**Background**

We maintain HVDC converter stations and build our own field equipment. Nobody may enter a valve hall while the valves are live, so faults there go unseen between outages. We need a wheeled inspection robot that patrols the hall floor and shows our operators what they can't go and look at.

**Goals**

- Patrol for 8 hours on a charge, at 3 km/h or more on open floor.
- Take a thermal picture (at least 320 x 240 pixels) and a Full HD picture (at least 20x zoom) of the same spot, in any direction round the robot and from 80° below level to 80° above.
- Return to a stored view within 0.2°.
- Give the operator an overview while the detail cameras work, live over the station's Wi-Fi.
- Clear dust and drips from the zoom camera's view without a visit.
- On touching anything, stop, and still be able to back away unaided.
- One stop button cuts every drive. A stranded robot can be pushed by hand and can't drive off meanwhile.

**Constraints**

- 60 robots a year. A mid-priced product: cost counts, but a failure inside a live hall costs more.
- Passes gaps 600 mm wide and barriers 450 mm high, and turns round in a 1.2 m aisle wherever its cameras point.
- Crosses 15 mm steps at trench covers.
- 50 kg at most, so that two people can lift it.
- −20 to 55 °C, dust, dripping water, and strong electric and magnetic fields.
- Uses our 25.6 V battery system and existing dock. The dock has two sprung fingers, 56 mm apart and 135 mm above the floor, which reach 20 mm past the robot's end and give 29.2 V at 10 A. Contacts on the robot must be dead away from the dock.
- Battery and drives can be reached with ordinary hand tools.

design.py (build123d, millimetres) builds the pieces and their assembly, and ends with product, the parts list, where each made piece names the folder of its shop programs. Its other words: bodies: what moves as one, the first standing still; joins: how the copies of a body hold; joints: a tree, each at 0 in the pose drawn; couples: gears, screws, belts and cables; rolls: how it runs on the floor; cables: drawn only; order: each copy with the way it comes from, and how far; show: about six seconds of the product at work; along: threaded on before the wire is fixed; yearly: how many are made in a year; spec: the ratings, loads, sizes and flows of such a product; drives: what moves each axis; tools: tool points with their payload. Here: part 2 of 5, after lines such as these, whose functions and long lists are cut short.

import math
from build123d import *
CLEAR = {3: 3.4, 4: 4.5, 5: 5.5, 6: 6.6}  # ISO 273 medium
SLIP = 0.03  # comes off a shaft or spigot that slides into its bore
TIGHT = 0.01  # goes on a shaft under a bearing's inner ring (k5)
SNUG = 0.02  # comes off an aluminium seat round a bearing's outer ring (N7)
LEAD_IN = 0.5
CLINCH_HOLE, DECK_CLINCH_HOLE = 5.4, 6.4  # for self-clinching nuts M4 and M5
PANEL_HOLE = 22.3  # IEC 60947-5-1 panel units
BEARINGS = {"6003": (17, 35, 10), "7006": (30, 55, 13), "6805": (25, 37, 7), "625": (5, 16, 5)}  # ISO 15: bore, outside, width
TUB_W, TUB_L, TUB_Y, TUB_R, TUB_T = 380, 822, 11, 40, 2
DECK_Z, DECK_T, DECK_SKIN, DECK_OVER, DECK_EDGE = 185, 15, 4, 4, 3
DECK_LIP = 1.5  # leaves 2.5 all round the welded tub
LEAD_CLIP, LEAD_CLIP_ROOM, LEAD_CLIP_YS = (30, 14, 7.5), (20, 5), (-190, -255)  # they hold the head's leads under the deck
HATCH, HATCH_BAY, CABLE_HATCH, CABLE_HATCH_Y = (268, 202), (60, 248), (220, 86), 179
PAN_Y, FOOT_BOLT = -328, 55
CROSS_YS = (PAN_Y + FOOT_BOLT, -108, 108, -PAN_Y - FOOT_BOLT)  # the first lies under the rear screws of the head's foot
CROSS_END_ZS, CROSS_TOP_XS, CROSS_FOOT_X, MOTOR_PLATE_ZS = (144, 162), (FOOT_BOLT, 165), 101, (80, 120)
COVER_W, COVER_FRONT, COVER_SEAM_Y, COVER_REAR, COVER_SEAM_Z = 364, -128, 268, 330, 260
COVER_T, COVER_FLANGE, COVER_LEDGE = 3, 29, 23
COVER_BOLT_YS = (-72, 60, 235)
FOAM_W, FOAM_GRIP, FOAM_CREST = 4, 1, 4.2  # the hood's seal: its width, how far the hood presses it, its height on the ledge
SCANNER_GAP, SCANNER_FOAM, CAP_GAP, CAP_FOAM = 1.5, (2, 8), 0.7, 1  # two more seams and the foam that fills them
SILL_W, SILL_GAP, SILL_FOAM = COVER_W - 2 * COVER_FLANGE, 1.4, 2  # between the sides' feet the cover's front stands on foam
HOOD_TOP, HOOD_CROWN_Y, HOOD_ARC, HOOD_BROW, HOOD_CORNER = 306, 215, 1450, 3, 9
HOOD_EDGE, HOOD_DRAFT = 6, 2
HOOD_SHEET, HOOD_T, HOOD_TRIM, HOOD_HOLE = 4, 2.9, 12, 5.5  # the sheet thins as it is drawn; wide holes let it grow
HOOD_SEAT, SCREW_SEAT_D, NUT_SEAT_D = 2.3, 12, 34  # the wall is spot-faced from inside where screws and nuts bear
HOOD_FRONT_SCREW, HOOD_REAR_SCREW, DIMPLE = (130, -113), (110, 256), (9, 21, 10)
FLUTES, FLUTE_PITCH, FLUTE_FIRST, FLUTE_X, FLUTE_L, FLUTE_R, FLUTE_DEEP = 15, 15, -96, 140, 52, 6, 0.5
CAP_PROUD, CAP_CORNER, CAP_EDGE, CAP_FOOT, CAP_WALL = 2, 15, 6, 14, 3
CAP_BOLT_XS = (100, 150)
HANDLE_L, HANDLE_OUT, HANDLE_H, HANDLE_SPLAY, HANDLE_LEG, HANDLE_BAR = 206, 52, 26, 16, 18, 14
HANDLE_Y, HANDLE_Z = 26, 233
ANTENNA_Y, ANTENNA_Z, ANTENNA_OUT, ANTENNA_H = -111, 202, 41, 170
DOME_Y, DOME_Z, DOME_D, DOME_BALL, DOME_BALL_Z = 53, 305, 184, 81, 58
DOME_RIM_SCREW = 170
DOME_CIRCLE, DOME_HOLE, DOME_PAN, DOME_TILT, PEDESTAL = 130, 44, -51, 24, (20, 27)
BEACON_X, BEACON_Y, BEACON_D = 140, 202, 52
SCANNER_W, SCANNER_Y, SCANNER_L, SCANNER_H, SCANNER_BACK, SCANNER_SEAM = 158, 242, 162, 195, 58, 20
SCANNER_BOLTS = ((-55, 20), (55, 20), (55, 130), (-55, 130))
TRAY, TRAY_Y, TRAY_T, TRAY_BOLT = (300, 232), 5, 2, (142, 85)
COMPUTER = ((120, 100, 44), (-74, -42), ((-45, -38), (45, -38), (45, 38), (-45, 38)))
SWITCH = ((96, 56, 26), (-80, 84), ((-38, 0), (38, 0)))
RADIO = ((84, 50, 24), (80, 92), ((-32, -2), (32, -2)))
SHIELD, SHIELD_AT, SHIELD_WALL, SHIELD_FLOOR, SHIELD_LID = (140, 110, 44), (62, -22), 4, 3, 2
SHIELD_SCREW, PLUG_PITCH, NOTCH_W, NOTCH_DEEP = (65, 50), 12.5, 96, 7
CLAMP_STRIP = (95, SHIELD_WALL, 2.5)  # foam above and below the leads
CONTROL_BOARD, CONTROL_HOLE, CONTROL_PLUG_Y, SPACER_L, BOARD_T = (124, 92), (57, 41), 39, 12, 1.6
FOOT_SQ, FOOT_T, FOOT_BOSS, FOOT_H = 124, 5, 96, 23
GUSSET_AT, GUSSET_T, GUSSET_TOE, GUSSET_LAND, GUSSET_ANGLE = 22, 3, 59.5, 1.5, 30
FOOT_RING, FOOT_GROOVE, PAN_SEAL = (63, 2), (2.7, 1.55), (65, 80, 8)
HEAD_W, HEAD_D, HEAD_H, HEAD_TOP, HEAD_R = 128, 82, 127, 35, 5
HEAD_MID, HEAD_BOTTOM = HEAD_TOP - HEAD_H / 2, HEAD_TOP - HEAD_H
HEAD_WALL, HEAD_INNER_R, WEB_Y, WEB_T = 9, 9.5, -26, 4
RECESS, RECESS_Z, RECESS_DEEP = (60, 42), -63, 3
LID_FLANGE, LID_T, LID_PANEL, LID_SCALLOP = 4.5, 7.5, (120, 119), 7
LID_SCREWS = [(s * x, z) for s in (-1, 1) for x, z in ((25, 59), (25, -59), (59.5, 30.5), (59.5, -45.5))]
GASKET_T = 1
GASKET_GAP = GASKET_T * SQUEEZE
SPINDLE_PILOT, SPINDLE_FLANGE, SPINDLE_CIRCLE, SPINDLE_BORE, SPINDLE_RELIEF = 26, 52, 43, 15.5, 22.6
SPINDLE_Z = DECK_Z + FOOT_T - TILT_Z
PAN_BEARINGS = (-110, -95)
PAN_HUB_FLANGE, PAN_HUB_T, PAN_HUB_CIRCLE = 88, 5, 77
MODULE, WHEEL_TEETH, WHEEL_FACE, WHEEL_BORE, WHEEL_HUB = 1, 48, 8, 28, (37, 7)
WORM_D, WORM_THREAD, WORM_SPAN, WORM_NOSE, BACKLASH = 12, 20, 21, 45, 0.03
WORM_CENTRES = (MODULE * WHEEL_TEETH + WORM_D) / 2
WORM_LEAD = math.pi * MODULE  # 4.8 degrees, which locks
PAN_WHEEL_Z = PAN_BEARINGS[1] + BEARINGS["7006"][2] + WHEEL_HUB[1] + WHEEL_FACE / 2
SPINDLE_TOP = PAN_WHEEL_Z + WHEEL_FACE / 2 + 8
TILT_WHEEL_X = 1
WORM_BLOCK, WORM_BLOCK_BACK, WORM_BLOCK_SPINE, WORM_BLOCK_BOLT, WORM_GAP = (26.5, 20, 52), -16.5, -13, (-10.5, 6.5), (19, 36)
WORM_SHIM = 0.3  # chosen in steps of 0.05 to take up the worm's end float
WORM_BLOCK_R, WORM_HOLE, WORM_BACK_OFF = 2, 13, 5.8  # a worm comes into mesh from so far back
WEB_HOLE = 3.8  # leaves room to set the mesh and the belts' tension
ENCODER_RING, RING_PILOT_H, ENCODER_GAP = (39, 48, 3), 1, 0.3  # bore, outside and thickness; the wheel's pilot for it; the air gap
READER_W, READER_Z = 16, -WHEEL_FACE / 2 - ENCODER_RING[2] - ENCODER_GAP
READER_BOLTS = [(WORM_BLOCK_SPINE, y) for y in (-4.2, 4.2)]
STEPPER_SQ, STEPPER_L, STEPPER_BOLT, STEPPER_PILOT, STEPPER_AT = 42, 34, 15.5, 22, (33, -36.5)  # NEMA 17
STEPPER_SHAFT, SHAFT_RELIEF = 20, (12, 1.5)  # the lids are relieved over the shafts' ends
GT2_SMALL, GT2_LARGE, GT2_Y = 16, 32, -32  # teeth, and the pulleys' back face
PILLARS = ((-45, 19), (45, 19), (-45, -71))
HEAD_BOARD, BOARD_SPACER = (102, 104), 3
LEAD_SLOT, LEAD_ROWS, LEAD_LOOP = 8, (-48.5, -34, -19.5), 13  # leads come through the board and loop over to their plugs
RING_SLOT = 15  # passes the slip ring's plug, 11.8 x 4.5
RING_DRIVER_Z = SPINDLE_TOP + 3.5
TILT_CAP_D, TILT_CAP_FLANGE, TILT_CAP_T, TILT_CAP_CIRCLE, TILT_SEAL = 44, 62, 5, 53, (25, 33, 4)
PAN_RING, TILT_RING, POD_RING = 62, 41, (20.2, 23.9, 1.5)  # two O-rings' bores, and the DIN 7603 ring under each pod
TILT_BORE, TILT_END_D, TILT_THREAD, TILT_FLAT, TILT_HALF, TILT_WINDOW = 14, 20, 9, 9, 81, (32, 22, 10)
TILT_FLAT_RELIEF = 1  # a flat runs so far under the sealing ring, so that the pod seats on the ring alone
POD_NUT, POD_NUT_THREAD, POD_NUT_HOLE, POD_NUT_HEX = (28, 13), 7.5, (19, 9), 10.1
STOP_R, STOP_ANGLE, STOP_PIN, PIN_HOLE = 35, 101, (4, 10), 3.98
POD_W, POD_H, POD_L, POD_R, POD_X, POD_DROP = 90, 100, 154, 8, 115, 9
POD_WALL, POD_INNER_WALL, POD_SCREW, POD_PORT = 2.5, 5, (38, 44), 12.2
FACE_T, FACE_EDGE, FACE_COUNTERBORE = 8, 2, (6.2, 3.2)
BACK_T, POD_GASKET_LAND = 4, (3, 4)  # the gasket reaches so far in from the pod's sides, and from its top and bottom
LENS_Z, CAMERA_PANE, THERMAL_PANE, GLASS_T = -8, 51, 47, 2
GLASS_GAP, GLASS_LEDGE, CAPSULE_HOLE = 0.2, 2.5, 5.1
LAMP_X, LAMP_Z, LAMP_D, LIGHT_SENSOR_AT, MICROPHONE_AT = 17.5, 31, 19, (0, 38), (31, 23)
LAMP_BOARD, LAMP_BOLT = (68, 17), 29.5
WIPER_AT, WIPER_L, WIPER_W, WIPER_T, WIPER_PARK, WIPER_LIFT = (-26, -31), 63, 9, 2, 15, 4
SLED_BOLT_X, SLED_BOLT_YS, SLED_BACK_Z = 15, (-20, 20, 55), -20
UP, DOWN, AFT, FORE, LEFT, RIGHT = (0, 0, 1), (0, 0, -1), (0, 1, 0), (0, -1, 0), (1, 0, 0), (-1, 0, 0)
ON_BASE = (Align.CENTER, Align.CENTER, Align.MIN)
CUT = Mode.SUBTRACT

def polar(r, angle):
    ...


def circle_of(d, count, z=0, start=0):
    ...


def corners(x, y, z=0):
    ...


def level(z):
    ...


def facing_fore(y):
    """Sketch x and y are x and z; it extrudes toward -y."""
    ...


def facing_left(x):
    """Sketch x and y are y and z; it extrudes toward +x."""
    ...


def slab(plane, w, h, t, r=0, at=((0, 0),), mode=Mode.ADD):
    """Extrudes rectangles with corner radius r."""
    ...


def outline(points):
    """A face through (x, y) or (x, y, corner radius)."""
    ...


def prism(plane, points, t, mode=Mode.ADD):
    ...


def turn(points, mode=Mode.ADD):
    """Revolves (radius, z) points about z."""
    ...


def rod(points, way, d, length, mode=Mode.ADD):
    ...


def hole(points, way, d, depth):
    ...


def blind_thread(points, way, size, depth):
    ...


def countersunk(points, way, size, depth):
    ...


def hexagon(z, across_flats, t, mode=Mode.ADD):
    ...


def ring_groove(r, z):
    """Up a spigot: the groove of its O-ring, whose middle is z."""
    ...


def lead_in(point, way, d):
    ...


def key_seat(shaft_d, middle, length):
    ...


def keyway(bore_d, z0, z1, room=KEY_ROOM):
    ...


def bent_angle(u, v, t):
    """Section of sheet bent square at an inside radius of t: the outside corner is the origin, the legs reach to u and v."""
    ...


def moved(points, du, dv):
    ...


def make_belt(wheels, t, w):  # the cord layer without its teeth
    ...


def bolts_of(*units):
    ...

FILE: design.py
# ================================================================ deck and cover
FOOT_BOLTS = [(x, PAN_Y + y) for x, y, _ in corners(FOOT_BOLT, FOOT_BOLT)]
TRAY_BOLTS = [p[:2] for p in corners(*TRAY_BOLT)]
COVER_BOLTS = [(s * CROSS_TOP_XS[1], y) for s in (-1, 1) for y in COVER_BOLT_YS]
CAP_BOLTS = [(s * x, COVER_REAR + CAP_FOOT / 2) for s in (-1, 1) for x in CAP_BOLT_XS]
# Eight screws hold the deck on the frame: two through the head's foot, four through the cover's feet, two under the rear caps.
# With hood and caps off and the tub's leads unplugged, it lifts by the handles with all that it carries, the head and its leads too, and lays drives, belts and battery open.
SIDE_DECK_BOLTS, REAR_DECK_BOLTS = [[(s * CROSS_TOP_XS[1], y) for s in (-1, 1) for y in ys] for ys in (CROSS_YS[1:3], CROSS_YS[3:])]
DECK_NUTS = FOOT_BOLTS[:2] + TRAY_BOLTS + COVER_BOLTS + CAP_BOLTS
DECK_W, DECK_L, DECK_R = TUB_W + 2 * DECK_OVER, TUB_L + 2 * DECK_OVER, TUB_R + DECK_OVER
CAP_X = SCANNER_W / 2 + SCANNER_GAP


def make_deck():
    """Cut from sheet."""
    with BuildPart() as deck:
        slab(level(0), DECK_W, DECK_L, -DECK_SKIN, DECK_R, [(0, TUB_Y)])
        fillet(deck.edges().group_by(Axis.Z)[-1], DECK_EDGE)
        slab(level(0), *HATCH, -DECK_SKIN, 8, mode=CUT)
        slab(level(0), *HATCH_BAY, -DECK_SKIN, 8, mode=CUT)
        slab(level(0), *CABLE_HATCH, -DECK_SKIN, 12, [(0, CABLE_HATCH_Y)], CUT)
        hole([(0, PAN_Y)], DOWN, SPINDLE_PILOT + 0.4, DECK_SKIN)
        hole(DECK_NUTS, DOWN, DECK_CLINCH_HOLE, DECK_SKIN)
        hole(moved(SCANNER_BOLTS, 0, SCANNER_Y), DOWN, CLEAR[6], DECK_SKIN)
        hole(FOOT_BOLTS[2:] + SIDE_DECK_BOLTS + REAR_DECK_BOLTS, DOWN, CLEAR[5], DECK_SKIN)
    return deck.part


def make_deck_edge():
    """One strip, rolled at four corners and welded under the deck's rim."""
    with BuildPart() as edge:
        slab(level(-DECK_T), DECK_W, DECK_L, DECK_T - DECK_SKIN, DECK_R, [(0, TUB_Y)])
        slab(level(-DECK_T), DECK_W - 2 * DECK_LIP, DECK_L - 2 * DECK_LIP, DECK_T, DECK_R - DECK_LIP, [(0, TUB_Y)], CUT)
    return edge.part


def make_cable_clip():
    w, l, h = LEAD_CLIP
    with BuildPart() as clip:
        slab(level(0), w, l, -1, 2)
        slab(facing_fore(l / 4), LEAD_CLIP_ROOM[0] + 3, h, l / 2, at=[(0, -h / 2)])
        slab(facing_fore(l / 2), *LEAD_CLIP_ROOM, l, 2, [(0, -1 - LEAD_CLIP_ROOM[1] / 2)], CUT)
    return clip.part


def make_deck_seal():
    with BuildPart() as seal:
        slab(level(0), TUB_W + 1, TUB_L + 1, -3, TUB_R + 0.5, [(0, TUB_Y)])
        slab(level(0), TUB_W - 9, TUB_L - 9, -3, TUB_R - 4.5, [(0, TUB_Y)], CUT)
    return seal.part


HANDLE_BOLT = (HANDLE_L - HANDLE_LEG) / 2 - 1


COVER_H = COVER_SEAM_Z - DECK_Z


def make_cover_side(side):
    """Stands on a foot that is bent inward; z = 0 is the deck."""
    x, t, length = COVER_W / 2, COVER_T, COVER_SEAM_Y - COVER_FRONT
    with BuildPart() as plate:
        prism(facing_fore(COVER_SEAM_Y), moved(bent_angle(-COVER_FLANGE, COVER_H, t), x, 0), length)
        hole(COVER_BOLTS + SIDE_DECK_BOLTS, UP, 6.2, t)
        hole([(x, HANDLE_Y + s * HANDLE_BOLT, HANDLE_Z - DECK_Z) for s in (-1, 1)], RIGHT, CLEAR[6], t)
        hole([(x, ANTENNA_Y, ANTENNA_Z - DECK_Z)], RIGHT, 6.5, t)
        if side < 0:
            mirror(about=Plane.YZ, mode=Mode.REPLACE)
    return plate.part


def make_left_cover_side():
    return make_cover_side(1)


def make_right_cover_side():
    return make_cover_side(-1)


def make_cover_front():
    """Welded between the sides; its ledge takes the hood's screws and seal."""
    t, x = COVER_T, COVER_W / 2 - COVER_T
    foot = [(x + t - COVER_FLANGE, 0), (x + t, 0), (x + t, 3 * t), (x, 3 * t), (x, t, t), (x + t - COVER_FLANGE, t)]
    with BuildPart() as plate:
        prism(facing_left(-x), moved(bent_angle(COVER_LEDGE, -COVER_H, t), COVER_FRONT, COVER_H), 2 * x)
        for s in (-1, 1):  # its corners follow the sides' feet
            prism(facing_fore(COVER_FRONT + t), [(s * u, *rest) for u, *rest in foot], t, CUT)
        slab(facing_fore(COVER_FRONT + t), SILL_W, SILL_GAP, t, at=[(0, SILL_GAP / 2)], mode=CUT)
        slab(level(COVER_H), 11, 13, -t, 5, SIDE_DECK_BOLTS[::2], CUT)  # lets a driver through
        hole([(s * HOOD_FRONT_SCREW[0], HOOD_FRONT_SCREW[1], COVER_H) for s in (-1, 1)], DOWN, CLINCH_HOLE, t)
    return plate.part


def make_cover_seal():  # z = 0 is the deck; it keeps what runs off the hood out of the hatch
    with BuildPart() as seal:
        slab(level(0), SILL_W, FOAM_W, SILL_FOAM, at=[(0, COVER_FRONT + FOAM_W / 2)])
    return seal.part


def make_hood_seal():  # z = 0 is the seam; it lies on the ledge and on the inside of both sides
    wall, front, w = COVER_W / 2 - COVER_T, COVER_FRONT + FOAM_W, FOAM_W
    x, ledge, back = wall + FOAM_GRIP, COVER_FRONT + COVER_LEDGE + 1, front + w - FOAM_GRIP
    half = [(x, front, 6), (x, COVER_SEAM_Y), (x - w, COVER_SEAM_Y), (x - w, back, 2)]
    with BuildPart() as seal:
        prism(level(0), half + [(-u, *rest) for u, *rest in reversed(half)], FOAM_CREST / 2)
        prism(facing_fore(back), [(6 - x, 0), (x - 6, 0), (x - 6, FOAM_CREST, 2), (6 - x, FOAM_CREST, 2)], back - front)
        slab(level(0), w - FOAM_GRIP, COVER_SEAM_Y - ledge, -2 * w, at=[(s * (wall + x - w) / 2, (COVER_SEAM_Y + ledge) / 2) for s in (-1, 1)])
    return seal.part


def make_cap_seal():  # between a rear cap and the edges of side and hood; y runs up from the deck
    x, h = COVER_W / 2 - 0.5, HOOD_TOP - 0.5 - DECK_Z
    with BuildPart() as seal:
        prism(level(0), [(x - FOAM_W, 0), (x, 0), (x, h, 7), (CAP_X + 1, h), (CAP_X + 1, h - 3), (x - FOAM_W, h - 3, 3)], CAP_FOAM)
    return seal.part


def make_scanner_seal():  # round the scanner's back under the hood, and down both sides beside the caps
    (t, w), x, top = SCANNER_FOAM, SCANNER_W / 2, HOOD_TOP - DECK_Z
    end = COVER_SEAM_Y - SCANNER_Y + w
    half = [(x + t, -t, 3 + t), (x + t, end), (x, end), (x, 0, 3)]
    with BuildPart() as seal:
        prism(level(top - w), half + [(-u, *rest) for u, *rest in reversed(half)], w)
        slab(level(0), t, w, top - w, at=[(s * (x + t / 2), end - w / 2) for s in (-1, 1)])
    return seal.part


def hood_height(y):
    return HOOD_TOP - HOOD_ARC + math.sqrt(HOOD_ARC ** 2 - max(HOOD_CROWN_Y - y, 0) ** 2)


HOOD_SCREWS = [(s * x, y, z) for (x, y), z in ((HOOD_FRONT_SCREW, COVER_SEAM_Z + HOOD_SEAT), (HOOD_REAR_SCREW, HOOD_TOP)) for s in (-1, 1)]
DOME_BOLTS = circle_of(DOME_CIRCLE, 3, 0, 90)
DOME_SCREWS = [(x, DOME_Y + y, DOME_Z) for x, y, _ in DOME_BOLTS]
PANEL_UNITS = [(s * BEACON_X, BEACON_Y, HOOD_TOP) for s in (-1, 1)]
FLUTE_LINES = [(s * FLUTE_X, y, hood_height(y) - FLUTE_DEEP) for s in (-1, 1) for y in [FLUTE_FIRST + k * FLUTE_PITCH for k in range(FLUTES)]]
SCANNER_NOTCH = (2 * CAP_X, 2 * (COVER_SEAM_Y - SCANNER_Y + SCANNER_GAP))


def hood_form(inset):
    """The hood as a full body, before it is trimmed: the hollow of the forming tool or, set in by the wall, the hood's inside."""
    low, front, rear = COVER_SEAM_Z - HOOD_TRIM, COVER_FRONT - HOOD_BROW, COVER_SEAM_Y + HOOD_TRIM
    spread = HOOD_TRIM * math.tan(math.radians(HOOD_DRAFT)) - inset
    x, y, r = COVER_W / 2 + spread, front - spread, HOOD_CORNER + spread
    with BuildSketch(facing_left(-COVER_W)) as side:
        with BuildLine():
            nose = (front - HOOD_TRIM, hood_height(front - HOOD_TRIM) - inset)
            TangentArc((HOOD_CROWN_Y, HOOD_TOP - inset), nose, tangent=(-1, 0))
            Polyline(nose, (nose[0], low), (rear + 1, low), (rear + 1, HOOD_TOP - inset), (HOOD_CROWN_Y, HOOD_TOP - inset))
        make_face()
    half, radius = FLUTE_L / 2 + FLUTE_R + inset, FLUTE_R + inset
    flute = Solid.revolve(outline([(-half, 0), (half, 0), (half, radius, radius - 0.01), (-half, radius, radius - 0.01)]).face(), 360, Axis.X)
    with BuildPart() as form:
        extrude(level(low) * outline([(-x, y, r), (x, y, r), (x, rear), (-x, rear)]), HOOD_TOP - low + 1, dir=UP, taper=HOOD_DRAFT)
        extrude(side.sketch, 2 * COVER_W, dir=LEFT, mode=Mode.INTERSECT)
        fillet([e for e in form.edges() if min(v.Z for v in e.vertices()) > low + 1 and (abs(e.center().X) > 1 or e.center().Y < 0)], HOOD_EDGE - inset)
        with Locations((0, DOME_Y, DOME_Z - inset - PEDESTAL[1])):
            Cone(DOME_D / 2 + 1 + PEDESTAL[0] - inset / 2, DOME_D / 2 + 1 - inset / 2, PEDESTAL[1], align=ON_BASE)
        with Locations(*[(x, y, z - inset) for x, y, z in HOOD_SCREWS[:2]]):
            Cone(DIMPLE[0] / 2 + inset / 2, DIMPLE[1] / 2 + inset / 2, DIMPLE[2], align=ON_BASE, mode=CUT)
        with Locations(*[(x, y, z + FLUTE_R) for x, y, z in FLUTE_LINES]):
            add(flute, mode=CUT)
    return form.part


def make_hood():
    """Vacuum formed, then routed."""
    with BuildPart() as hood:
        add(hood_form(0))
        add(hood_form(HOOD_T), mode=CUT)
        slab(level(COVER_SEAM_Z), 2 * COVER_W, 3 * COVER_SEAM_Y, HOOD_TOP, at=[(0, -COVER_SEAM_Y / 2)], mode=Mode.INTERSECT)
        for places, d in ((DOME_SCREWS + HOOD_SCREWS[2:], SCREW_SEAT_D), (PANEL_UNITS, NUT_SEAT_D)):
            hole([(x, y, z - HOOD_SEAT) for x, y, z in places], DOWN, d, HOOD_T)
        hole([(0, DOME_Y, DOME_Z)], DOWN, DOME_HOLE, 2 * HOOD_T)
        hole(DOME_SCREWS + HOOD_SCREWS, DOWN, HOOD_HOLE, 2 * HOOD_T)
        hole(PANEL_UNITS, DOWN, PANEL_HOLE, 2 * HOOD_T)
        slab(level(COVER_SEAM_Z), *SCANNER_NOTCH, HOOD_TOP, 3.5, [(0, COVER_SEAM_Y)], CUT)
    return hood.part


def make_rear_cap(side):
    """The cover's rear corner beside the scanner, with a ledge for the hood and a foot; z = 0 is the deck."""
    x, h, t = COVER_W / 2 + CAP_PROUD, HOOD_TOP + CAP_PROUD - DECK_Z, CAP_WALL
    under_hood = HOOD_TOP - HOOD_SEAT - DECK_Z
    with BuildPart() as cap:
        prism(level(0), [(CAP_X, COVER_SEAM_Y + CAP_GAP), (x, COVER_SEAM_Y + CAP_GAP), (x, COVER_REAR, CAP_CORNER), (CAP_X, COVER_REAR)], h)
        fillet([e for e in cap.edges().group_by(Axis.Z)[-1] if e.center().X > CAP_X + 1 and e.center().Y > COVER_SEAM_Y + 1], CAP_EDGE)
        # inside
        prism(level(0), [(CAP_X + t, COVER_SEAM_Y), (x - t - 1, COVER_SEAM_Y), (x - t - 1, COVER_REAR - t, CAP_CORNER - t), (CAP_X + t, COVER_REAR - t)], h - t - 1, CUT)
        prism(facing_fore(COVER_SEAM_Y + CAP_GAP + t), [(x - 9, 0), (x - t, 0), (x - t, h - t), (CAP_X + t, h - t), (CAP_X + t, h - 8), (x - 9, h - 8)], t)
        slab(level(under_hood - 1.5), 20, 24, -6.5, 3, [(HOOD_REAR_SCREW[0], HOOD_REAR_SCREW[1] + 4)])
        rod([(*HOOD_REAR_SCREW, under_hood)], DOWN, SCREW_SEAT_D - 2, 1.5)
        slab(level(under_hood - 8), 20, 12, 10, at=[(HOOD_REAR_SCREW[0], COVER_SEAM_Y + CAP_GAP + 6)])
        hole([(*HOOD_REAR_SCREW, under_hood)], DOWN, 5, 8)
        slab(level(0), CAP_BOLT_XS[1] - CAP_BOLT_XS[0] + 20, CAP_FOOT + 2, t, 1.5, [(sum(CAP_BOLT_XS) / 2, COVER_REAR + CAP_FOOT / 2 - 1)])
        hole(CAP_BOLTS[2:], UP, CLEAR[5], t)
        if side < 0:
            mirror(about=Plane.YZ, mode=Mode.REPLACE)
    return cap.part


def make_left_rear_cap():
    return make_rear_cap(1)


def make_right_rear_cap():
    return make_rear_cap(-1)


def make_handle():
    foot, inner = HANDLE_L / 2, HANDLE_OUT - HANDLE_BAR
    half = [(foot - HANDLE_LEG - HANDLE_SPLAY * inner / HANDLE_OUT, inner, 7), (foot - HANDLE_LEG, 0), (foot, 0), (foot - HANDLE_SPLAY, HANDLE_OUT, 6)]
    with BuildPart() as handle:
        prism(level(-HANDLE_H / 2), half + [(-x, *rest) for x, *rest in reversed(half)], HANDLE_H)
        blind_thread([(s * HANDLE_BOLT, 0, 0) for s in (-1, 1)], AFT, 6, 12)
    return handle.part


def make_antenna_socket():  # SMA bulkhead, 1/4-36; z = 0 is the outside of the wall
    with BuildPart() as socket:
        hexagon(0, 10, 3)
        rod([(0, 0, -9)], UP, 6.35, 19)
    return socket.part


def make_antenna():  # the knuckle runs along z and the whip along x
    with BuildPart() as antenna:
        rod([(0, 0, 4)], UP, 10, ANTENNA_OUT - 4)
        revolve(Plane.XZ * outline(moved([(-7, 0), (-7, 6.5, 2), (62, 6.5), (105, 4), (ANTENNA_H, 3.5, 2), (ANTENNA_H, 0)], 0, ANTENNA_OUT)), Axis((0, 0, ANTENNA_OUT), LEFT))
        rod([(0, -7, ANTENNA_OUT)], AFT, 4, 14)  # the knuckle's rivet
        hole([(0, 0, 4)], UP, 6.35, 6)  # it tightens on the socket's end
    return antenna.part


def make_beacon_base():
    with BuildPart() as base:
        turn([(0, -14), (11, -14), (11, 0), (BEACON_D / 2, 0, 1), (BEACON_D / 2, 13), (0, 13)])
    return base.part


def make_beacon_lens():
    r = BEACON_D / 2
    with BuildPart() as lens:
        turn([(r - 2, 13), (r, 13), (r - 1, 37, 19), (0, 37), (0, 35), (r - 3, 35, 17)])
    return lens.part


def make_stop_button():
    with BuildPart() as button:
        turn([(0, -40), (11, -40), (11, 0), (15, 0), (15, 8), (10, 10), (10, 16), (20, 16), (20, 26, 5), (0, 28)])
    return button.part


def make_scanner():
    """y = 0 is its back."""
    w, l, h, back = SCANNER_W / 2, SCANNER_L, SCANNER_H, SCANNER_BACK
    plan = [(-w, 0, 3), (w, 0, 3), (w, l, 40), (-w, l, 40)]
    with BuildPart() as scanner:
        prism(level(0), plan, 108)
        prism(level(0), [(-w, 0, 3), (w, 0, 3), (w, back), (-w, back)], h - 2)
        prism(level(h - 11), plan, 9)
        prism(level(h - 2), [(2 - w, 20, 3), (w - 2, 20, 3), (w - 2, l - 2, 38), (2 - w, l - 2, 38)], 2)
        for s in (-1, 1):
            prism(facing_left(s * w), [(back, h - 11), (back + 44, h - 11), (back + 12, h - 24, 40), (back, h - 48)], -s * 3)
        slab(level(h - 2), 1, 0.8, 110 - h, at=[(s * w, SCANNER_SEAM) for s in (-1, 1)], mode=CUT)  # the seam of its rear cover
        hole(SCANNER_BOLTS, UP, 6, 12)
        hole([(s * (w - 9), 0, h - 35) for s in (-1, 1)], AFT, 16, 3)
        rod([(x, 0, 40) for x in (-25, 25)], FORE, 15, 12)  # M12 plugs
    return scanner.part


def make_blanking_plug():  # two fins grip the hole
    with BuildPart() as plug:
        turn([(0, 0), (7.3, 0), (8.04, 0.9), (7.3, 0.9), (7.3, 1.4), (8.04, 2.3), (7.3, 2.3), (7.3, 2.7), (7.95, 2.7), (7.95, 3.7), (7.6, 4), (0, 4)])
    return plug.part


def make_scanner_window():
    w, back = SCANNER_W / 2 - 3, SCANNER_BACK
    plan = lambda half, l: [(-half, back), (half, back), (half, l, 40), (-half, l, 40)]
    with BuildPart() as window:
        loft([(level(z) * outline(plan(half, l))).face() for z, half, l in ((108, w - 12, 108), (144, w - 8, 122), (165, w, 150), (SCANNER_H - 11, w, 152))], ruled=True)
    return window.part


DOME_SKIRT, DOME_RING = (141, 6, 30), (100, 39)  # top diameter and heights


def make_dome_base():
    r = DOME_D / 2
    with BuildPart() as base:
        turn([(0, 0), (r - 2, 0), (r, 2), (r, DOME_SKIRT[1]), (r - 4, DOME_SKIRT[1]), (DOME_SKIRT[0] / 2 - 4, DOME_SKIRT[2]), (DOME_SKIRT[0] / 2, DOME_SKIRT[2]),
              (DOME_RING[0] / 2 + 6, DOME_RING[1], 8), (45, DOME_RING[1]), (45, 15), (0, 15)])
        hole(DOME_BOLTS, UP, 4, 8)
        for angle in range(DOME_RIM_SCREW, DOME_RIM_SCREW + 360, 120):  # the sunk screws of its skirt
            hole([(*polar(r, angle), 3.8)], (*polar(-1, angle), 0), 3, 2)
    return base.part


def make_dome_skirt():
    r, top = DOME_D / 2, DOME_SKIRT[0] / 2
    with BuildPart() as skirt:
        turn([(r - 4, DOME_SKIRT[1]), (r, DOME_SKIRT[1]), (r - 6, DOME_SKIRT[1] + 10, 30), (top, DOME_SKIRT[2]), (top - 4, DOME_SKIRT[2])])
    return skirt.part


def make_dome_turret():
    ball = DOME_BALL / 2
    with BuildPart() as turret:
        turn([(0, 15.1), (44.9, 15.1), (44.9, DOME_RING[1] + 0.1), (49, DOME_RING[1] + 0.1), (48, DOME_RING[1] + 4), (ball + 2, DOME_RING[1] + 5), (ball + 1, DOME_BALL_Z - 8), (0, DOME_BALL_Z - 8)])
        with Locations((0, 0, DOME_BALL_Z)):
            Sphere(ball + 0.2, mode=CUT)
        for s in (-1, 1):
            slab(facing_left(s * (ball + 0.2)), 16, 26, s * 1.8, 8, [(0, DOME_BALL_Z - 5)])
            rod([(s * (ball + 1), 0, DOME_BALL_Z)], (-s, 0, 0), 8, 9)
    return turret.part


def make_dome_ball():  # looks along -y
    ball = DOME_BALL / 2
    with BuildPart() as part:
        Sphere(ball)
        for s in (-1, 1):
            hole([(s * ball, 0, 0)], (-s, 0, 0), 8.1, 8.1)
        hole([(0, -ball, 0)], AFT, 32, 6)
        hole([(0, -ball, 0)], AFT, 18, 9)
    return part.part


# ================================================================ electronics under the cover
TRAY_UNIT_BOLTS = bolts_of(COMPUTER, SWITCH, RADIO)
PLUG_XS = [(k - 3.5) * PLUG_PITCH for k in range(8)]


def make_electronics_tray():
    with BuildPart() as tray:
        slab(level(0), *TRAY, TRAY_T, 8, [(0, TRAY_Y)])
        hole(TRAY_BOLTS, UP, CLEAR[5], TRAY_T)
        hole(TRAY_UNIT_BOLTS, UP, CLEAR[4], TRAY_T)
        hole(moved(corners(*CONTROL_HOLE), *SHIELD_AT), UP, CLEAR[3], TRAY_T)
        slab(level(0), 100, 92, TRAY_T, 8, [SHIELD_AT], CUT)
        for w, l, unit in ((74, 84, COMPUTER), (60, 44, SWITCH), (48, 38, RADIO)):
            slab(level(0), w, l, TRAY_T, 8, [unit[1]], CUT)
    return tray.part


def make_shield_box():
    l, w, h = SHIELD
    with BuildPart() as box:
        slab(level(0), l, w, h, 5)
        slab(level(SHIELD_FLOOR), l - 2 * SHIELD_WALL, w - 2 * SHIELD_WALL, h, 14, mode=CUT)
        slab(level(h), NOTCH_W, w, -NOTCH_DEEP, mode=CUT)
        hole(corners(*CONTROL_HOLE), UP, CLEAR[3], SHIELD_FLOOR)
        blind_thread(corners(*SHIELD_SCREW, h), DOWN, 3, 7)
    return box.part


def make_shield_lid():
    with BuildPart() as lid:
        slab(level(0), *SHIELD[:2], SHIELD_LID, 5)
        hole(corners(*SHIELD_SCREW), UP, CLEAR[3], SHIELD_LID)
    return lid.part


def make_clamp_strip():
    with BuildPart() as strip:
        slab(level(0), *CLAMP_STRIP)
    return strip.part


def make_control_board():
    with BuildPart() as board:
        slab(level(0), *CONTROL_BOARD, BOARD_T, 5)
        hole(corners(*CONTROL_HOLE), UP, 3.2, BOARD_T)
    return board.part


# ================================================================ head
def foot_plan():
    """The boss with its eight gussets."""
    b, toe, t = FOOT_BOSS / 2, GUSSET_TOE, GUSSET_T / 2
    side = [(b, -b, 12), *[p for y in (-GUSSET_AT, GUSSET_AT) for p in ((b, y - t, 3.5), (toe, y - t), (toe, y + t), (b, y + t, 3.5))]]
    return [(*tuple(Vector(x, y).rotate(Axis.Z, 90 * k))[:2], *r) for k in range(4) for x, y, *r in side]


def make_head_foot():
    b, toe, top = FOOT_BOSS / 2, GUSSET_TOE, FOOT_H
    rise = (toe - b - GUSSET_LAND) / math.tan(math.radians(GUSSET_ANGLE))
    slope = [(toe, FOOT_T), (b + GUSSET_LAND, FOOT_T + rise), (b + GUSSET_LAND, top)]
    with BuildPart() as foot:
        prism(level(FOOT_T), foot_plan(), top - FOOT_T)
        for plane in (facing_fore(FOOT_SQ / 2), facing_left(-FOOT_SQ / 2)):
            prism(plane, slope + [(-u, v) for u, v in reversed(slope)], FOOT_SQ, Mode.INTERSECT)
        slab(level(0), FOOT_SQ, FOOT_SQ, FOOT_T, 7)
        hole(corners(FOOT_BOLT, FOOT_BOLT), UP, CLEAR[5], FOOT_T)
        hole([(0, 0, top)], DOWN, PAN_SEAL[1], PAN_SEAL[2])
        hole([(0, 0, top)], DOWN, PAN_SEAL[0] + 5, top - FOOT_T)
        hole([(0, 0, 0)], UP, SPINDLE_PILOT, FOOT_T)
        countersunk(circle_of(SPINDLE_CIRCLE, 4, 0, 45), UP, 4, FOOT_T)
        turn(moved(corners(FOOT_GROOVE[0] / 2, FOOT_GROOVE[1]), sum(FOOT_RING) / 2, 0), CUT)
    return foot.part


def shaft_step(r0, r1, z):
    """Up a shaft: from radius r0 down to r1 at z, with a lead-in."""
    return [(r0, z - LEAD_IN), (r0 - LEAD_IN, z), (r1, z)]


WHEEL_SEAT, WHEEL_TOP = (WHEEL_BORE - SLIP) / 2, PAN_WHEEL_Z + WHEEL_FACE / 2
SPINDLE_THREAD, SPINDLE_SEAT, SPINDLE_LOW = 25, (BEARINGS["7006"][0] + TIGHT) / 2, SPINDLE_Z - FOOT_T - DECK_SKIN - 2

SPINDLE_PROFILE = [(SPINDLE_BORE / 2, SPINDLE_LOW + LEAD_IN), (SPINDLE_BORE / 2 + LEAD_IN, SPINDLE_LOW), ((SPINDLE_PILOT - SLIP) / 2 - 1, SPINDLE_LOW), ((SPINDLE_PILOT - SLIP) / 2, SPINDLE_LOW + 1),
                   ((SPINDLE_PILOT - SLIP) / 2, SPINDLE_Z), (SPINDLE_FLANGE / 2, SPINDLE_Z), *shaft_step(SPINDLE_FLANGE / 2, 18.5, PAN_BEARINGS[0] - 2), (18.5, PAN_BEARINGS[0]), (SPINDLE_SEAT, PAN_BEARINGS[0]),
                   *shaft_step(SPINDLE_SEAT, WHEEL_SEAT, PAN_BEARINGS[1] + BEARINGS["7006"][2] - 0.5), *shaft_step(WHEEL_SEAT, SPINDLE_RELIEF / 2, WHEEL_TOP - 0.5), (SPINDLE_RELIEF / 2, WHEEL_TOP + 2), (SPINDLE_THREAD / 2, WHEEL_TOP + 2),
                   (SPINDLE_THREAD / 2, SPINDLE_TOP - 1), (SPINDLE_THREAD / 2 - 1, SPINDLE_TOP), (SPINDLE_BORE / 2 + LEAD_IN, SPINDLE_TOP), (SPINDLE_BORE / 2, SPINDLE_TOP - LEAD_IN)]
WHEEL_KEY = (-WHEEL_HUB[1] / 2, 12)  # middle and length


def make_pan_spindle():
    with BuildPart() as spindle:
        turn(SPINDLE_PROFILE)
        key_seat(WHEEL_BORE, PAN_WHEEL_Z + WHEEL_KEY[0], WHEEL_KEY[1])
        hole(circle_of(SPINDLE_CIRCLE, 4, SPINDLE_Z, 45), UP, 4, PAN_BEARINGS[0] - 2 - SPINDLE_Z)
    return spindle.part


PAN_SEAT, PAN_HUB_TOP, PAN_SPIGOT = (BEARINGS["7006"][1] - SNUG) / 2, PAN_BEARINGS[1] + BEARINGS["7006"][2], (PAN_SEAL[0] - SLIP) / 2
PAN_RING_Z = HEAD_BOTTOM + HEAD_WALL / 2
PAN_HUB_PROFILE = [(PAN_SEAT, PAN_BEARINGS[0] + LEAD_IN), (PAN_SEAT + LEAD_IN, PAN_BEARINGS[0]), (PAN_SEAL[0] / 2 - LEAD_IN, PAN_BEARINGS[0]), (PAN_SEAL[0] / 2, PAN_BEARINGS[0] + 1.5),
                   (PAN_SEAL[0] / 2, HEAD_BOTTOM - PAN_HUB_T), (PAN_HUB_FLANGE / 2, HEAD_BOTTOM - PAN_HUB_T), *shaft_step(PAN_HUB_FLANGE / 2, PAN_SPIGOT, HEAD_BOTTOM),
                   *ring_groove(PAN_SPIGOT, PAN_RING_Z), *shaft_step(PAN_SPIGOT, PAN_SEAT + LEAD_IN, PAN_HUB_TOP), (PAN_SEAT, PAN_HUB_TOP - LEAD_IN), (PAN_SEAT, PAN_BEARINGS[1]), (PAN_SEAT - 3, PAN_BEARINGS[1]),
                   (PAN_SEAT - 3, PAN_BEARINGS[0] + BEARINGS["7006"][2]), (PAN_SEAT, PAN_BEARINGS[0] + BEARINGS["7006"][2])]
PAN_HUB_BOLTS = corners(*polar(PAN_HUB_CIRCLE / 2, 30), HEAD_BOTTOM - PAN_HUB_T)


def make_pan_hub():
    with BuildPart() as hub:
        turn(PAN_HUB_PROFILE)
        countersunk(PAN_HUB_BOLTS, UP, 4, PAN_HUB_T)
    return hub.part


# A worm drive's own axes: x toward the wheel, y along the worm, z along the wheel's axis. The pan drive stands on its head.
WORM_DRIVES = [Pos(WORM_CENTRES, 0, PAN_WHEEL_Z) * Rot(0, 180, 0), Pos(TILT_WHEEL_X, 0, -WORM_CENTRES) * Rot(0, -90, 0)]
STEPPERS = [(s * STEPPER_AT[0], STEPPER_AT[1]) for s in (1, -1)]
BLOCK_BOLTS = [(WORM_BLOCK_BOLT[0], WEB_Y, s * WORM_BLOCK_BOLT[1]) for s in (-1, 1)]
BLOCK_REAR = WEB_Y + WORM_BLOCK[2]
BLOCK_BOARD_BOLT = (WORM_BLOCK_SPINE, BLOCK_REAR, 5)


def through(place, point):
    return tuple((place * Pos(*point)).position)


def make_head_housing():
    """Milled from both ends, which leaves the web that carries the two drives. The inside is."""
    front, room = -HEAD_D / 2, (HEAD_W - 2 * HEAD_WALL, HEAD_H - 2 * HEAD_WALL)
    on_web = lambda points: [(p[0], WEB_Y, p[-1]) for p in points]
    with BuildPart() as housing:
        slab(facing_fore(-front), HEAD_W, HEAD_H, HEAD_D, HEAD_R, [(0, HEAD_MID)])
        slab(facing_fore(-front), *room, -front - WEB_Y, HEAD_INNER_R, [(0, HEAD_MID)], CUT)
        slab(facing_fore(WEB_Y - WEB_T), *room, HEAD_D, HEAD_INNER_R, [(0, HEAD_MID)], CUT)
        slab(facing_fore(WEB_Y), 68, 28, WEB_T, HEAD_INNER_R, [(0, 4)], CUT)
        hole(on_web(STEPPERS), FORE, STEPPER_PILOT + 1, WEB_T)
        hole(on_web([(x + u, z + v) for x, z in STEPPERS for u, v, _ in corners(STEPPER_BOLT, STEPPER_BOLT)]), FORE, WEB_HOLE, WEB_T)
        hole(on_web([through(drive, (0, 0, 0)) for drive in WORM_DRIVES]), FORE, WORM_HOLE, WEB_T)
        hole(on_web([through(drive, (-WORM_BACK_OFF, 0, 0)) for drive in WORM_DRIVES]), FORE, 7, WEB_T)
        hole(on_web([through(drive, p) for drive in WORM_DRIVES for p in BLOCK_BOLTS]), FORE, WEB_HOLE, WEB_T)
        hole(on_web([*PILLARS, (0, RING_DRIVER_Z - 3)]), FORE, CLEAR[3], WEB_T)
        hole([(0, 0, HEAD_BOTTOM)], UP, PAN_SEAL[0], PAN_HUB_TOP + 0.5 - HEAD_BOTTOM)
        lead_in((0, 0, HEAD_BOTTOM), UP, PAN_SEAL[0])
        hole([(x, y, HEAD_BOTTOM) for x, y, _ in PAN_HUB_BOLTS], UP, 4, HEAD_WALL)
        for s in (-1, 1):
            x, inward = s * HEAD_W / 2, (-s, 0, 0)
            slab(facing_left(x), *RECESS, -s * RECESS_DEEP, 6.5, [(0, RECESS_Z)], CUT)
            hole([(x, 0, 0)], inward, TILT_CAP_D, HEAD_WALL + 1.5)
            lead_in((x, 0, 0), inward, TILT_CAP_D)
            blind_thread([(x, u, v) for u, v, _ in circle_of(TILT_CAP_CIRCLE, 4, 0, 45)], inward, 3, 6)
            hole([(x, 0, -STOP_R)], inward, PIN_HOLE, HEAD_WALL)
            blind_thread([(u, s * front, HEAD_MID + v) for u, v in LID_SCREWS], (0, s, 0), 3, 8)
    return housing.part


def make_head_lid():
    room = (HEAD_W - 2 * HEAD_WALL, HEAD_H - 2 * HEAD_WALL)
    with BuildPart() as lid:
        slab(level(LID_FLANGE), *LID_PANEL, LID_T - LID_FLANGE, 8)
        hole([(x, y, LID_FLANGE) for x, y in LID_SCREWS], UP, LID_SCALLOP, LID_T)
        slab(level(0), HEAD_W, HEAD_H, LID_FLANGE, HEAD_R)
        slab(level(0), *room, LID_FLANGE, HEAD_INNER_R, mode=CUT)
        hole([(x, z - HEAD_MID, LID_FLANGE) for x, z in STEPPERS], UP, *SHAFT_RELIEF)
        hole(LID_SCREWS, UP, CLEAR[3], LID_FLANGE)
    return lid.part


def make_lid_gasket():
    with BuildPart() as gasket:
        slab(level(0), HEAD_W - 0.6, HEAD_H - 0.6, GASKET_T, HEAD_R)
        slab(level(0), HEAD_W - 2 * HEAD_WALL, HEAD_H - 2 * HEAD_WALL, GASKET_T, HEAD_INNER_R, mode=CUT)
        hole(LID_SCREWS, UP, CLEAR[3], GASKET_T)
    return gasket.part


WHEEL_PITCH_R, WHEEL_BACK = MODULE * WHEEL_TEETH / 2, WHEEL_FACE / 2 + WHEEL_HUB[1]
WHEEL_R, WHEEL_FRONT = WHEEL_PITCH_R + 1.5 * MODULE, WHEEL_FACE / 2 + RING_PILOT_H
WHEEL_PROFILE = [(WHEEL_BORE / 2, LEAD_IN - WHEEL_BACK), (WHEEL_BORE / 2 + LEAD_IN, -WHEEL_BACK), (WHEEL_HUB[0] / 2, -WHEEL_BACK), (WHEEL_HUB[0] / 2, -WHEEL_FACE / 2), (WHEEL_R, -WHEEL_FACE / 2),
                 (WHEEL_R, WHEEL_FACE / 2), (ENCODER_RING[0] / 2 - SLIP, WHEEL_FACE / 2), (ENCODER_RING[0] / 2 - SLIP, WHEEL_FRONT), (WHEEL_BORE / 2 + LEAD_IN, WHEEL_FRONT), (WHEEL_BORE / 2, WHEEL_FRONT - LEAD_IN)]


def tooth_gap(z):
    """What the worm's thread, 20 degrees a flank, sweeps out of the wheel at z beside its middle; the gap lies on +x."""
    flank, screw = math.tan(math.radians(20)), WORM_LEAD / (2 * math.pi)
    tip, floor = [math.sqrt((WORM_D / 2 + over * MODULE) ** 2 - z ** 2) for over in (1, 1.25)]

    def touch(side, x):
        r = math.hypot(x, z)
        along = side * (WORM_LEAD / 4 + BACKLASH / 2 - (r - WORM_D / 2) * flank) + screw * math.atan2(z, x)
        y = (WORM_D / 2 - x) / (-side * flank * x / r - screw * z / r ** 2)
        return Vector(WORM_CENTRES - x, y).rotate(Axis.Z, math.degrees((along - y) / WHEEL_PITCH_R))

    outside = WORM_CENTRES - WHEEL_R - 0.1
    flanks = [[touch(side, outside + (tip - outside) * k / 4) for k in range(5)] for side in (-1, 1)]
    with BuildSketch(level(z)) as gap:
        with BuildLine():
            for points in flanks:
                Spline(*points)
            Polyline(flanks[0][-1], *[points[-1].normalized() * (WORM_CENTRES - floor) for points in flanks], flanks[1][-1])
            Line(flanks[0][0], flanks[1][0])
        make_face()
    return gap.sketch.face()


def make_worm_wheel():  # throated: its teeth wrap the worm and touch it along lines
    gap = Solid.make_loft([tooth_gap(k * (WHEEL_FACE / 4 + 0.05)).outer_wire() for k in range(-2, 3)])
    with BuildPart() as wheel:
        turn(WHEEL_PROFILE)
        Torus(WORM_CENTRES, WORM_D / 2 - MODULE, mode=CUT)
        with PolarLocations(0, WHEEL_TEETH):
            add(gap, mode=CUT)
        keyway(WHEEL_BORE, -WHEEL_BACK, WHEEL_FRONT)
        hole([(0, 0, -WHEEL_BACK + WHEEL_HUB[1] / 2)], RIGHT, 4, WHEEL_HUB[0] / 2)
    return wheel.part


WORM_TIP, WORM_ROOT, WORM_NECK = WORM_D / 2 + MODULE, WORM_D / 2 - 1.25 * MODULE, 4
WORM_JOURNAL, WORM_STUB = [(BEARINGS["625"][0] + over) / 2 for over in (TIGHT * 0.6, -TIGHT)]  # under the bearings (k5 on so small a shaft), and under the pulley
WORM_FRONT, WORM_STEP = WORM_SPAN - WORM_SHIM, WORM_SPAN + BEARINGS["625"][2] + 1
WORM_REAR, WORM_END, WORM_SEAT = WORM_SPAN - 2, WORM_SPAN + 3, BEARINGS["625"][1] - SNUG / 2
WORM_GROOVE = WORM_LEAD / 2 + BACKLASH - 2 * 1.25 * MODULE * math.tan(math.radians(20))  # width at the root
WORM_PROFILE = [(0, -WORM_END), (WORM_JOURNAL - 0.3, -WORM_END), (WORM_JOURNAL, 0.3 - WORM_END), (WORM_JOURNAL, -WORM_REAR), (WORM_NECK, -WORM_REAR), (WORM_NECK, -WORM_THREAD / 2), (WORM_TIP, -WORM_THREAD / 2),
                (WORM_TIP, WORM_THREAD / 2), (WORM_NECK, WORM_THREAD / 2), (WORM_NECK, WORM_FRONT), (WORM_JOURNAL, WORM_FRONT), (WORM_JOURNAL, WORM_STEP), (WORM_STUB, WORM_STEP),
                (WORM_STUB, WORM_NOSE - 0.3), (WORM_STUB - 0.3, WORM_NOSE), (0, WORM_NOSE)]


def make_worm():  # one start, right hand, a tooth on +x at z = 0
    turns, top = 5, WORM_TIP + 0.2
    wide = WORM_GROOVE / 2 + (top - WORM_ROOT) * math.tan(math.radians(20))
    section = Plane.XZ * outline([(WORM_ROOT, -WORM_GROOVE / 2), (top, -wide), (top, wide), (WORM_ROOT, WORM_GROOVE / 2)])
    groove = Solid.sweep(section.face(), Wire([Edge.make_helix(WORM_LEAD, WORM_LEAD, WORM_D / 2)]), is_frenet=True)
    with BuildPart() as worm:
        turn(WORM_PROFILE)
        for k in range(-turns, turns):
            add(Pos(0, 0, (k - 0.5) * WORM_LEAD + WORM_LEAD / 4) * Rot(0, 0, 90) * groove, mode=CUT)
    return worm.part


def make_worm_carrier():
    w, h, l = WORM_BLOCK
    with BuildPart() as block:
        slab(facing_fore(BLOCK_REAR), w, h, l, WORM_BLOCK_R, [(WORM_BLOCK_BACK + w / 2, 0)])
        slab(level(-h / 2), 2 * WORM_GAP[0], WORM_GAP[1], h, 4.5, [(WORM_BLOCK_BACK + w, -1)], CUT)
        hole([(0, WEB_Y, 0)], AFT, WORM_SEAT, WORM_END - WEB_Y)
        hole([(0, WEB_Y, 0)], AFT, WORM_HOLE, l)
        blind_thread(BLOCK_BOLTS, AFT, 3, 7)
        blind_thread([BLOCK_BOARD_BOLT], FORE, 3, 7)
        slab(level(READER_Z), w, READER_W + 1, -h, at=[(WORM_BLOCK_BACK, 0)], mode=CUT)
        blind_thread([(x, y, READER_Z) for x, y in READER_BOLTS], UP, 3, 6.5)
    return block.part


def make_encoder_reader():  # flush in the carrier; it reaches over the worm and covers the ring's track with its hollow end
    back = -WORM_BLOCK[1] / 2
    with BuildPart() as reader:
        slab(level(back), WORM_BLOCK[0] + 4, READER_W, READER_Z - back, 1.5, [(WORM_BLOCK_BACK + WORM_BLOCK[0] / 2 + 2, 0)])
        hole([(WORM_CENTRES, 0, back)], UP, ENCODER_RING[0] + 0.6, READER_Z - back)
        countersunk([(x, y, back) for x, y in READER_BOLTS], UP, 3, READER_Z - back)
    return reader.part


def make_stepper():  # z = 0 is the flange
    with BuildPart() as motor:
        slab(level(0), STEPPER_SQ, STEPPER_SQ, -STEPPER_L)
        chamfer(motor.edges().filter_by(Axis.Z), 4)
        rod([(0, 0, 0)], UP, STEPPER_PILOT, 2)
        hole([(0, 0, 2)], DOWN, 5.05, 6)
        hole([(0, 0, -4)], DOWN, 24.4, STEPPER_L - 8)
        hole(corners(STEPPER_BOLT, STEPPER_BOLT), DOWN, 3, 5)
        slab(level(-STEPPER_L), 16, 6, -4, at=[(0, -12)])
    return motor.part


def make_stepper_rotor():
    with BuildPart() as rotor:
        rod([(0, 0, -4.1)], DOWN, 24, STEPPER_L - 8.2)
        rod([(0, 0, -4.1)], UP, 5, STEPPER_SHAFT + 4.1)
    return rotor.part


def gt2_radius(teeth):
    return teeth / math.pi - 0.25


def make_gt2_pulley(teeth, flanged):
    r = gt2_radius(teeth)
    with BuildPart() as pulley:
        with BuildSketch():
            Circle(r)
            with PolarLocations(r - 0.2, teeth):
                Circle(0.55, mode=CUT)
        extrude(amount=8)
        if flanged:
            rod([(0, 0, 0), (0, 0, 7.5)], UP, 2 * r + 2.6, 0.5)
        rod([(0, 0, 8)], UP, 12, 5)
        hole([(0, 0, 0)], UP, 5, 13)
        hole([(0, 0, 10.5)], LEFT, 3, 6)
    return pulley.part


def make_head_belt(k):
    x, _, z = through(WORM_DRIVES[k], (0, 0, 0))
    return make_belt([(x, z, gt2_radius(GT2_LARGE)), (*STEPPERS[k], gt2_radius(GT2_SMALL))], 0.6, 6)


def make_slip_ring():  # z = 0 is the spindle's top
    with BuildPart() as stator:
        turn([(0, -34), (SPINDLE_BORE / 2 - SLIP, -34), (SPINDLE_BORE / 2 - SLIP, 0), (10.5, 0), (10.5, 1), (3.05, 1), (3.05, -25), (0, -25)])
    return stator.part


def make_slip_ring_rotor():
    with BuildPart() as rotor:
        rod([(0, 0, -24.9)], UP, 6, 26.4)
        slab(level(1.5), 7, 9, 5, 1)
    return rotor.part


def make_slip_ring_driver():  # a fork that takes the rotor round with the housing
    with BuildPart() as fork:
        prism(facing_left(-6), [(WEB_Y, -7), (WEB_Y + 6, -7), (WEB_Y + 6, -2), (4, -2), (4, 3), (WEB_Y, 3)], 12)
        slab(level(-2), 7.2, 10, 5, at=[(0, 0)], mode=CUT)
        hole([(0, WEB_Y, -3)], AFT, 4, 6)
    return fork.part


def make_head_board():  # x runs to the robot's right, y upward from the housing's middle
    with BuildPart() as board:
        slab(level(0), *HEAD_BOARD, BOARD_T, 7)
        hole(HEAD_BOARD_BOLTS, UP, 3.2, BOARD_T)
        slab(level(0), RING_SLOT, LEAD_SLOT, BOARD_T, LEAD_SLOT / 2, [(0, RING_DRIVER_Z - HEAD_MID)], CUT)
        slab(level(0), LEAD_SLOT, LEAD_ROWS[2] - LEAD_ROWS[0] + LEAD_SLOT, BOARD_T, LEAD_SLOT / 2, [(x, LEAD_ROWS[1] - HEAD_MID) for x, _ in STEPPERS], CUT)
    return board.part


HEAD_BOARD_BOLTS = [(-p[0], p[-1] - HEAD_MID) for p in (*PILLARS, through(WORM_DRIVES[0], BLOCK_BOARD_BOLT))]
TILT_SEAT, CAP_SPIGOT, TILT_SHOULDER, POD_IN = (BEARINGS["6805"][1] - SNUG) / 2, (TILT_CAP_D - SLIP) / 2, HEAD_W / 2 - HEAD_WALL, POD_X - POD_W / 2
TILT_RING_Z, TILT_LAND, TILT_FLAT_AT = -3, POD_IN - POD_RING[2], POD_IN - TILT_FLAT_RELIEF
TILT_CAP_PROFILE = [(TILT_SEAT, LEAD_IN - HEAD_WALL), (TILT_SEAT + LEAD_IN, -HEAD_WALL), (CAP_SPIGOT - LEAD_IN, -HEAD_WALL), (CAP_SPIGOT, LEAD_IN - HEAD_WALL), *ring_groove(CAP_SPIGOT, TILT_RING_Z),
                    (CAP_SPIGOT, 0), (TILT_CAP_FLANGE / 2, 0), (TILT_CAP_FLANGE / 2, TILT_CAP_T), (TILT_SEAL[1] / 2 + LEAD_IN, TILT_CAP_T), (TILT_SEAL[1] / 2, TILT_CAP_T - LEAD_IN),
                    (TILT_SEAL[1] / 2, BEARINGS["6805"][2] + 0.1 - HEAD_WALL), (TILT_SEAT, BEARINGS["6805"][2] + 0.1 - HEAD_WALL)]
TILT_JOURNAL = (BEARINGS["6805"][0] + TIGHT) / 2
TILT_END = [*shaft_step(WHEEL_SEAT, TILT_JOURNAL, TILT_SHOULDER), *shaft_step(TILT_JOURNAL, TILT_END_D / 2, TILT_LAND), (TILT_END_D / 2, TILT_HALF - 0.7), (TILT_END_D / 2 - 0.7, TILT_HALF),
            (TILT_BORE / 2 + LEAD_IN, TILT_HALF), (TILT_BORE / 2, TILT_HALF - LEAD_IN)]
TILT_PROFILE = [(r, -z) for r, z in reversed(TILT_END)] + TILT_END


def make_tilt_cap():
    with BuildPart() as cap:
        turn(TILT_CAP_PROFILE)
        countersunk(circle_of(TILT_CAP_CIRCLE, 4, TILT_CAP_T, 45), DOWN, 3, TILT_CAP_T)
    return cap.part


def make_tilt_shaft():  # the key seat faces +x, the pods' rear; cable windows and flats face +y
    with BuildPart() as shaft:
        turn(TILT_PROFILE)
        key_seat(WHEEL_BORE, TILT_WHEEL_X + WHEEL_KEY[0], WHEEL_KEY[1])
        slab(facing_fore(0), TILT_WINDOW[2], TILT_WINDOW[1], -WHEEL_BORE, TILT_WINDOW[2] / 2, [(0, s * TILT_WINDOW[0]) for s in (-1, 1)], CUT)
        for s in (-1, 1):
            slab(level(s * TILT_FLAT_AT), TILT_END_D, 4, s * (TILT_HALF - TILT_FLAT_AT), at=[(0, TILT_FLAT + 2)], mode=CUT)
    return shaft.part


# ================================================================ pods
def pod_room():
    """The hollow of the extrusion, round its four screw bosses; the thick wall is on -x."""
    x0, x1, z = POD_INNER_WALL - POD_W / 2, POD_W / 2 - POD_WALL, POD_H / 2 - POD_WALL
    u, v = POD_SCREW[0] - 4, POD_SCREW[1] - 4
    half = [(x0, v, 1.5), (-u, v, 3.5), (-u, z, 1.5), (u, z, 1.5), (u, v, 3.5), (x1, v, 1.5)]
    return half + [(x, -y, r) for x, y, r in reversed(half)]


STOP_PINS = [(s * STOP_R * math.sin(math.radians(STOP_ANGLE)), -STOP_R * math.cos(math.radians(STOP_ANGLE))) for s in (-1, 1)]


def make_pod_shell():
    inner = -POD_W / 2
    with BuildPart() as shell:
        slab(facing_fore(POD_L / 2), POD_W, POD_H, POD_L, POD_R)
        prism(facing_fore(POD_L / 2), pod_room(), POD_L, CUT)
        for s in (-1, 1):
            blind_thread([(x, s * POD_L / 2, z) for x, z, _ in corners(*POD_SCREW)], (0, -s, 0), 3, 8)
        with BuildSketch(facing_left(inner)):  # for the tilt shaft's flat
            with Locations((0, POD_DROP)):
                Circle(TILT_END_D / 2 + 0.05)
            with Locations((0, POD_DROP + TILT_FLAT + 2.05)):
                Rectangle(TILT_END_D, 4, mode=CUT)
        extrude(amount=POD_INNER_WALL, mode=CUT)
        hole([(inner, y, POD_DROP + z) for y, z in STOP_PINS], LEFT, PIN_HOLE, POD_INNER_WALL)
        hole([(-inner, 0, POD_DROP)], RIGHT, POD_PORT, POD_WALL)
    return shell.part


POD_NUT_PROFILE = [(TILT_END_D / 2 + LEAD_IN, 0), (POD_NUT[0] / 2, 0), (POD_NUT[0] / 2, POD_NUT[1] - 2), (POD_NUT[0] / 2 - 2, POD_NUT[1]), (POD_NUT_HEX / 2 + 1.2, POD_NUT[1]), (POD_NUT_HEX / 2, POD_NUT[1] - 1.2),
                   (POD_NUT_HEX / 2, POD_NUT_HOLE[1]), (POD_NUT_HOLE[0] / 2, POD_NUT_HOLE[1]), (POD_NUT_HOLE[0] / 2, LEAD_IN + 0.5)]


def make_pod_locknut():  # a straight 10 mm key drives it through the vent's port; the leads then pass its socket
    with BuildPart() as nut:
        turn(POD_NUT_PROFILE)
        hole([(0, 0, 0)], UP, TILT_END_D, POD_NUT_THREAD)
        hexagon(0, POD_NUT_HEX, POD_NUT[1], CUT)
    return nut.part


def make_pod_gasket():  # 40 Shore A, and narrow on the thick wall too, so that four corner screws squeeze it all round
    side, top = POD_GASKET_LAND
    with BuildPart() as gasket:
        slab(level(0), POD_W - 0.4, POD_H - 0.4, GASKET_T, POD_R)
        prism(level(0), [(math.copysign(POD_W / 2 - side if abs(x) > POD_SCREW[0] else x, x), math.copysign(min(abs(y), POD_H / 2 - top), y), min(r, 2)) for x, y, r in pod_room()], GASKET_T, CUT)
        hole(corners(*POD_SCREW), UP, CLEAR[3], GASKET_T)
    return gasket.part


def make_vent_plug():  # a membrane vent in a rubber body, whose lip opens behind the wall
    with BuildPart() as plug:
        turn([(0, -6), (POD_PORT / 2 - 1, -6), (POD_PORT / 2 + 1, -POD_WALL), (POD_PORT / 2, -POD_WALL), (POD_PORT / 2, 0), (7.5, 0), (7, 1.2), (0, 1.2)])
    return plug.part


def glazed(points, d):
    """A flush seat for a bonded pane."""
    hole([(x, y, FACE_T) for x, y in points], DOWN, d + 2 * GLASS_GAP, GLASS_T)
    hole(points, UP, d - 2 * GLASS_LEDGE, FACE_T)


def face_plate():
    slab(level(0), POD_W, POD_H, FACE_T, POD_R)
    hole(corners(*POD_SCREW), UP, CLEAR[3], FACE_T)
    hole(corners(*POD_SCREW, FACE_T), DOWN, *FACE_COUNTERBORE)


def make_thermal_face():
    with BuildPart() as plate:
        face_plate()
        fillet(plate.faces().sort_by(Axis.Z)[-1].outer_wire().edges(), FACE_EDGE)
        glazed([(0, LENS_Z)], THERMAL_PANE)
        hole([MICROPHONE_AT], UP, CAPSULE_HOLE, FACE_T)
    return plate.part


def make_camera_face():
    with BuildPart() as plate:
        face_plate()
        fillet(plate.faces().sort_by(Axis.Z)[-1].outer_wire().edges(), FACE_EDGE)
        glazed([(0, LENS_Z)], CAMERA_PANE)
        glazed([(s * LAMP_X, LAMP_Z) for s in (-1, 1)], LAMP_D)
        hole([LIGHT_SENSOR_AT], UP, CAPSULE_HOLE, FACE_T)
        hole([WIPER_AT], UP, 8, FACE_T)
        blind_thread([(s * LAMP_BOLT, LAMP_Z) for s in (-1, 1)], UP, 3, 4.5)
    return plate.part


def make_pod_back():
    with BuildPart() as plate:
        slab(level(0), POD_W, POD_H, BACK_T, POD_R)
        hole([*corners(*POD_SCREW), *[(s * SLED_BOLT_X, SLED_BACK_Z) for s in (-1, 1)]], UP, CLEAR[3], BACK_T)
    return plate.part


POD_END = POD_L / 2 + GASKET_GAP
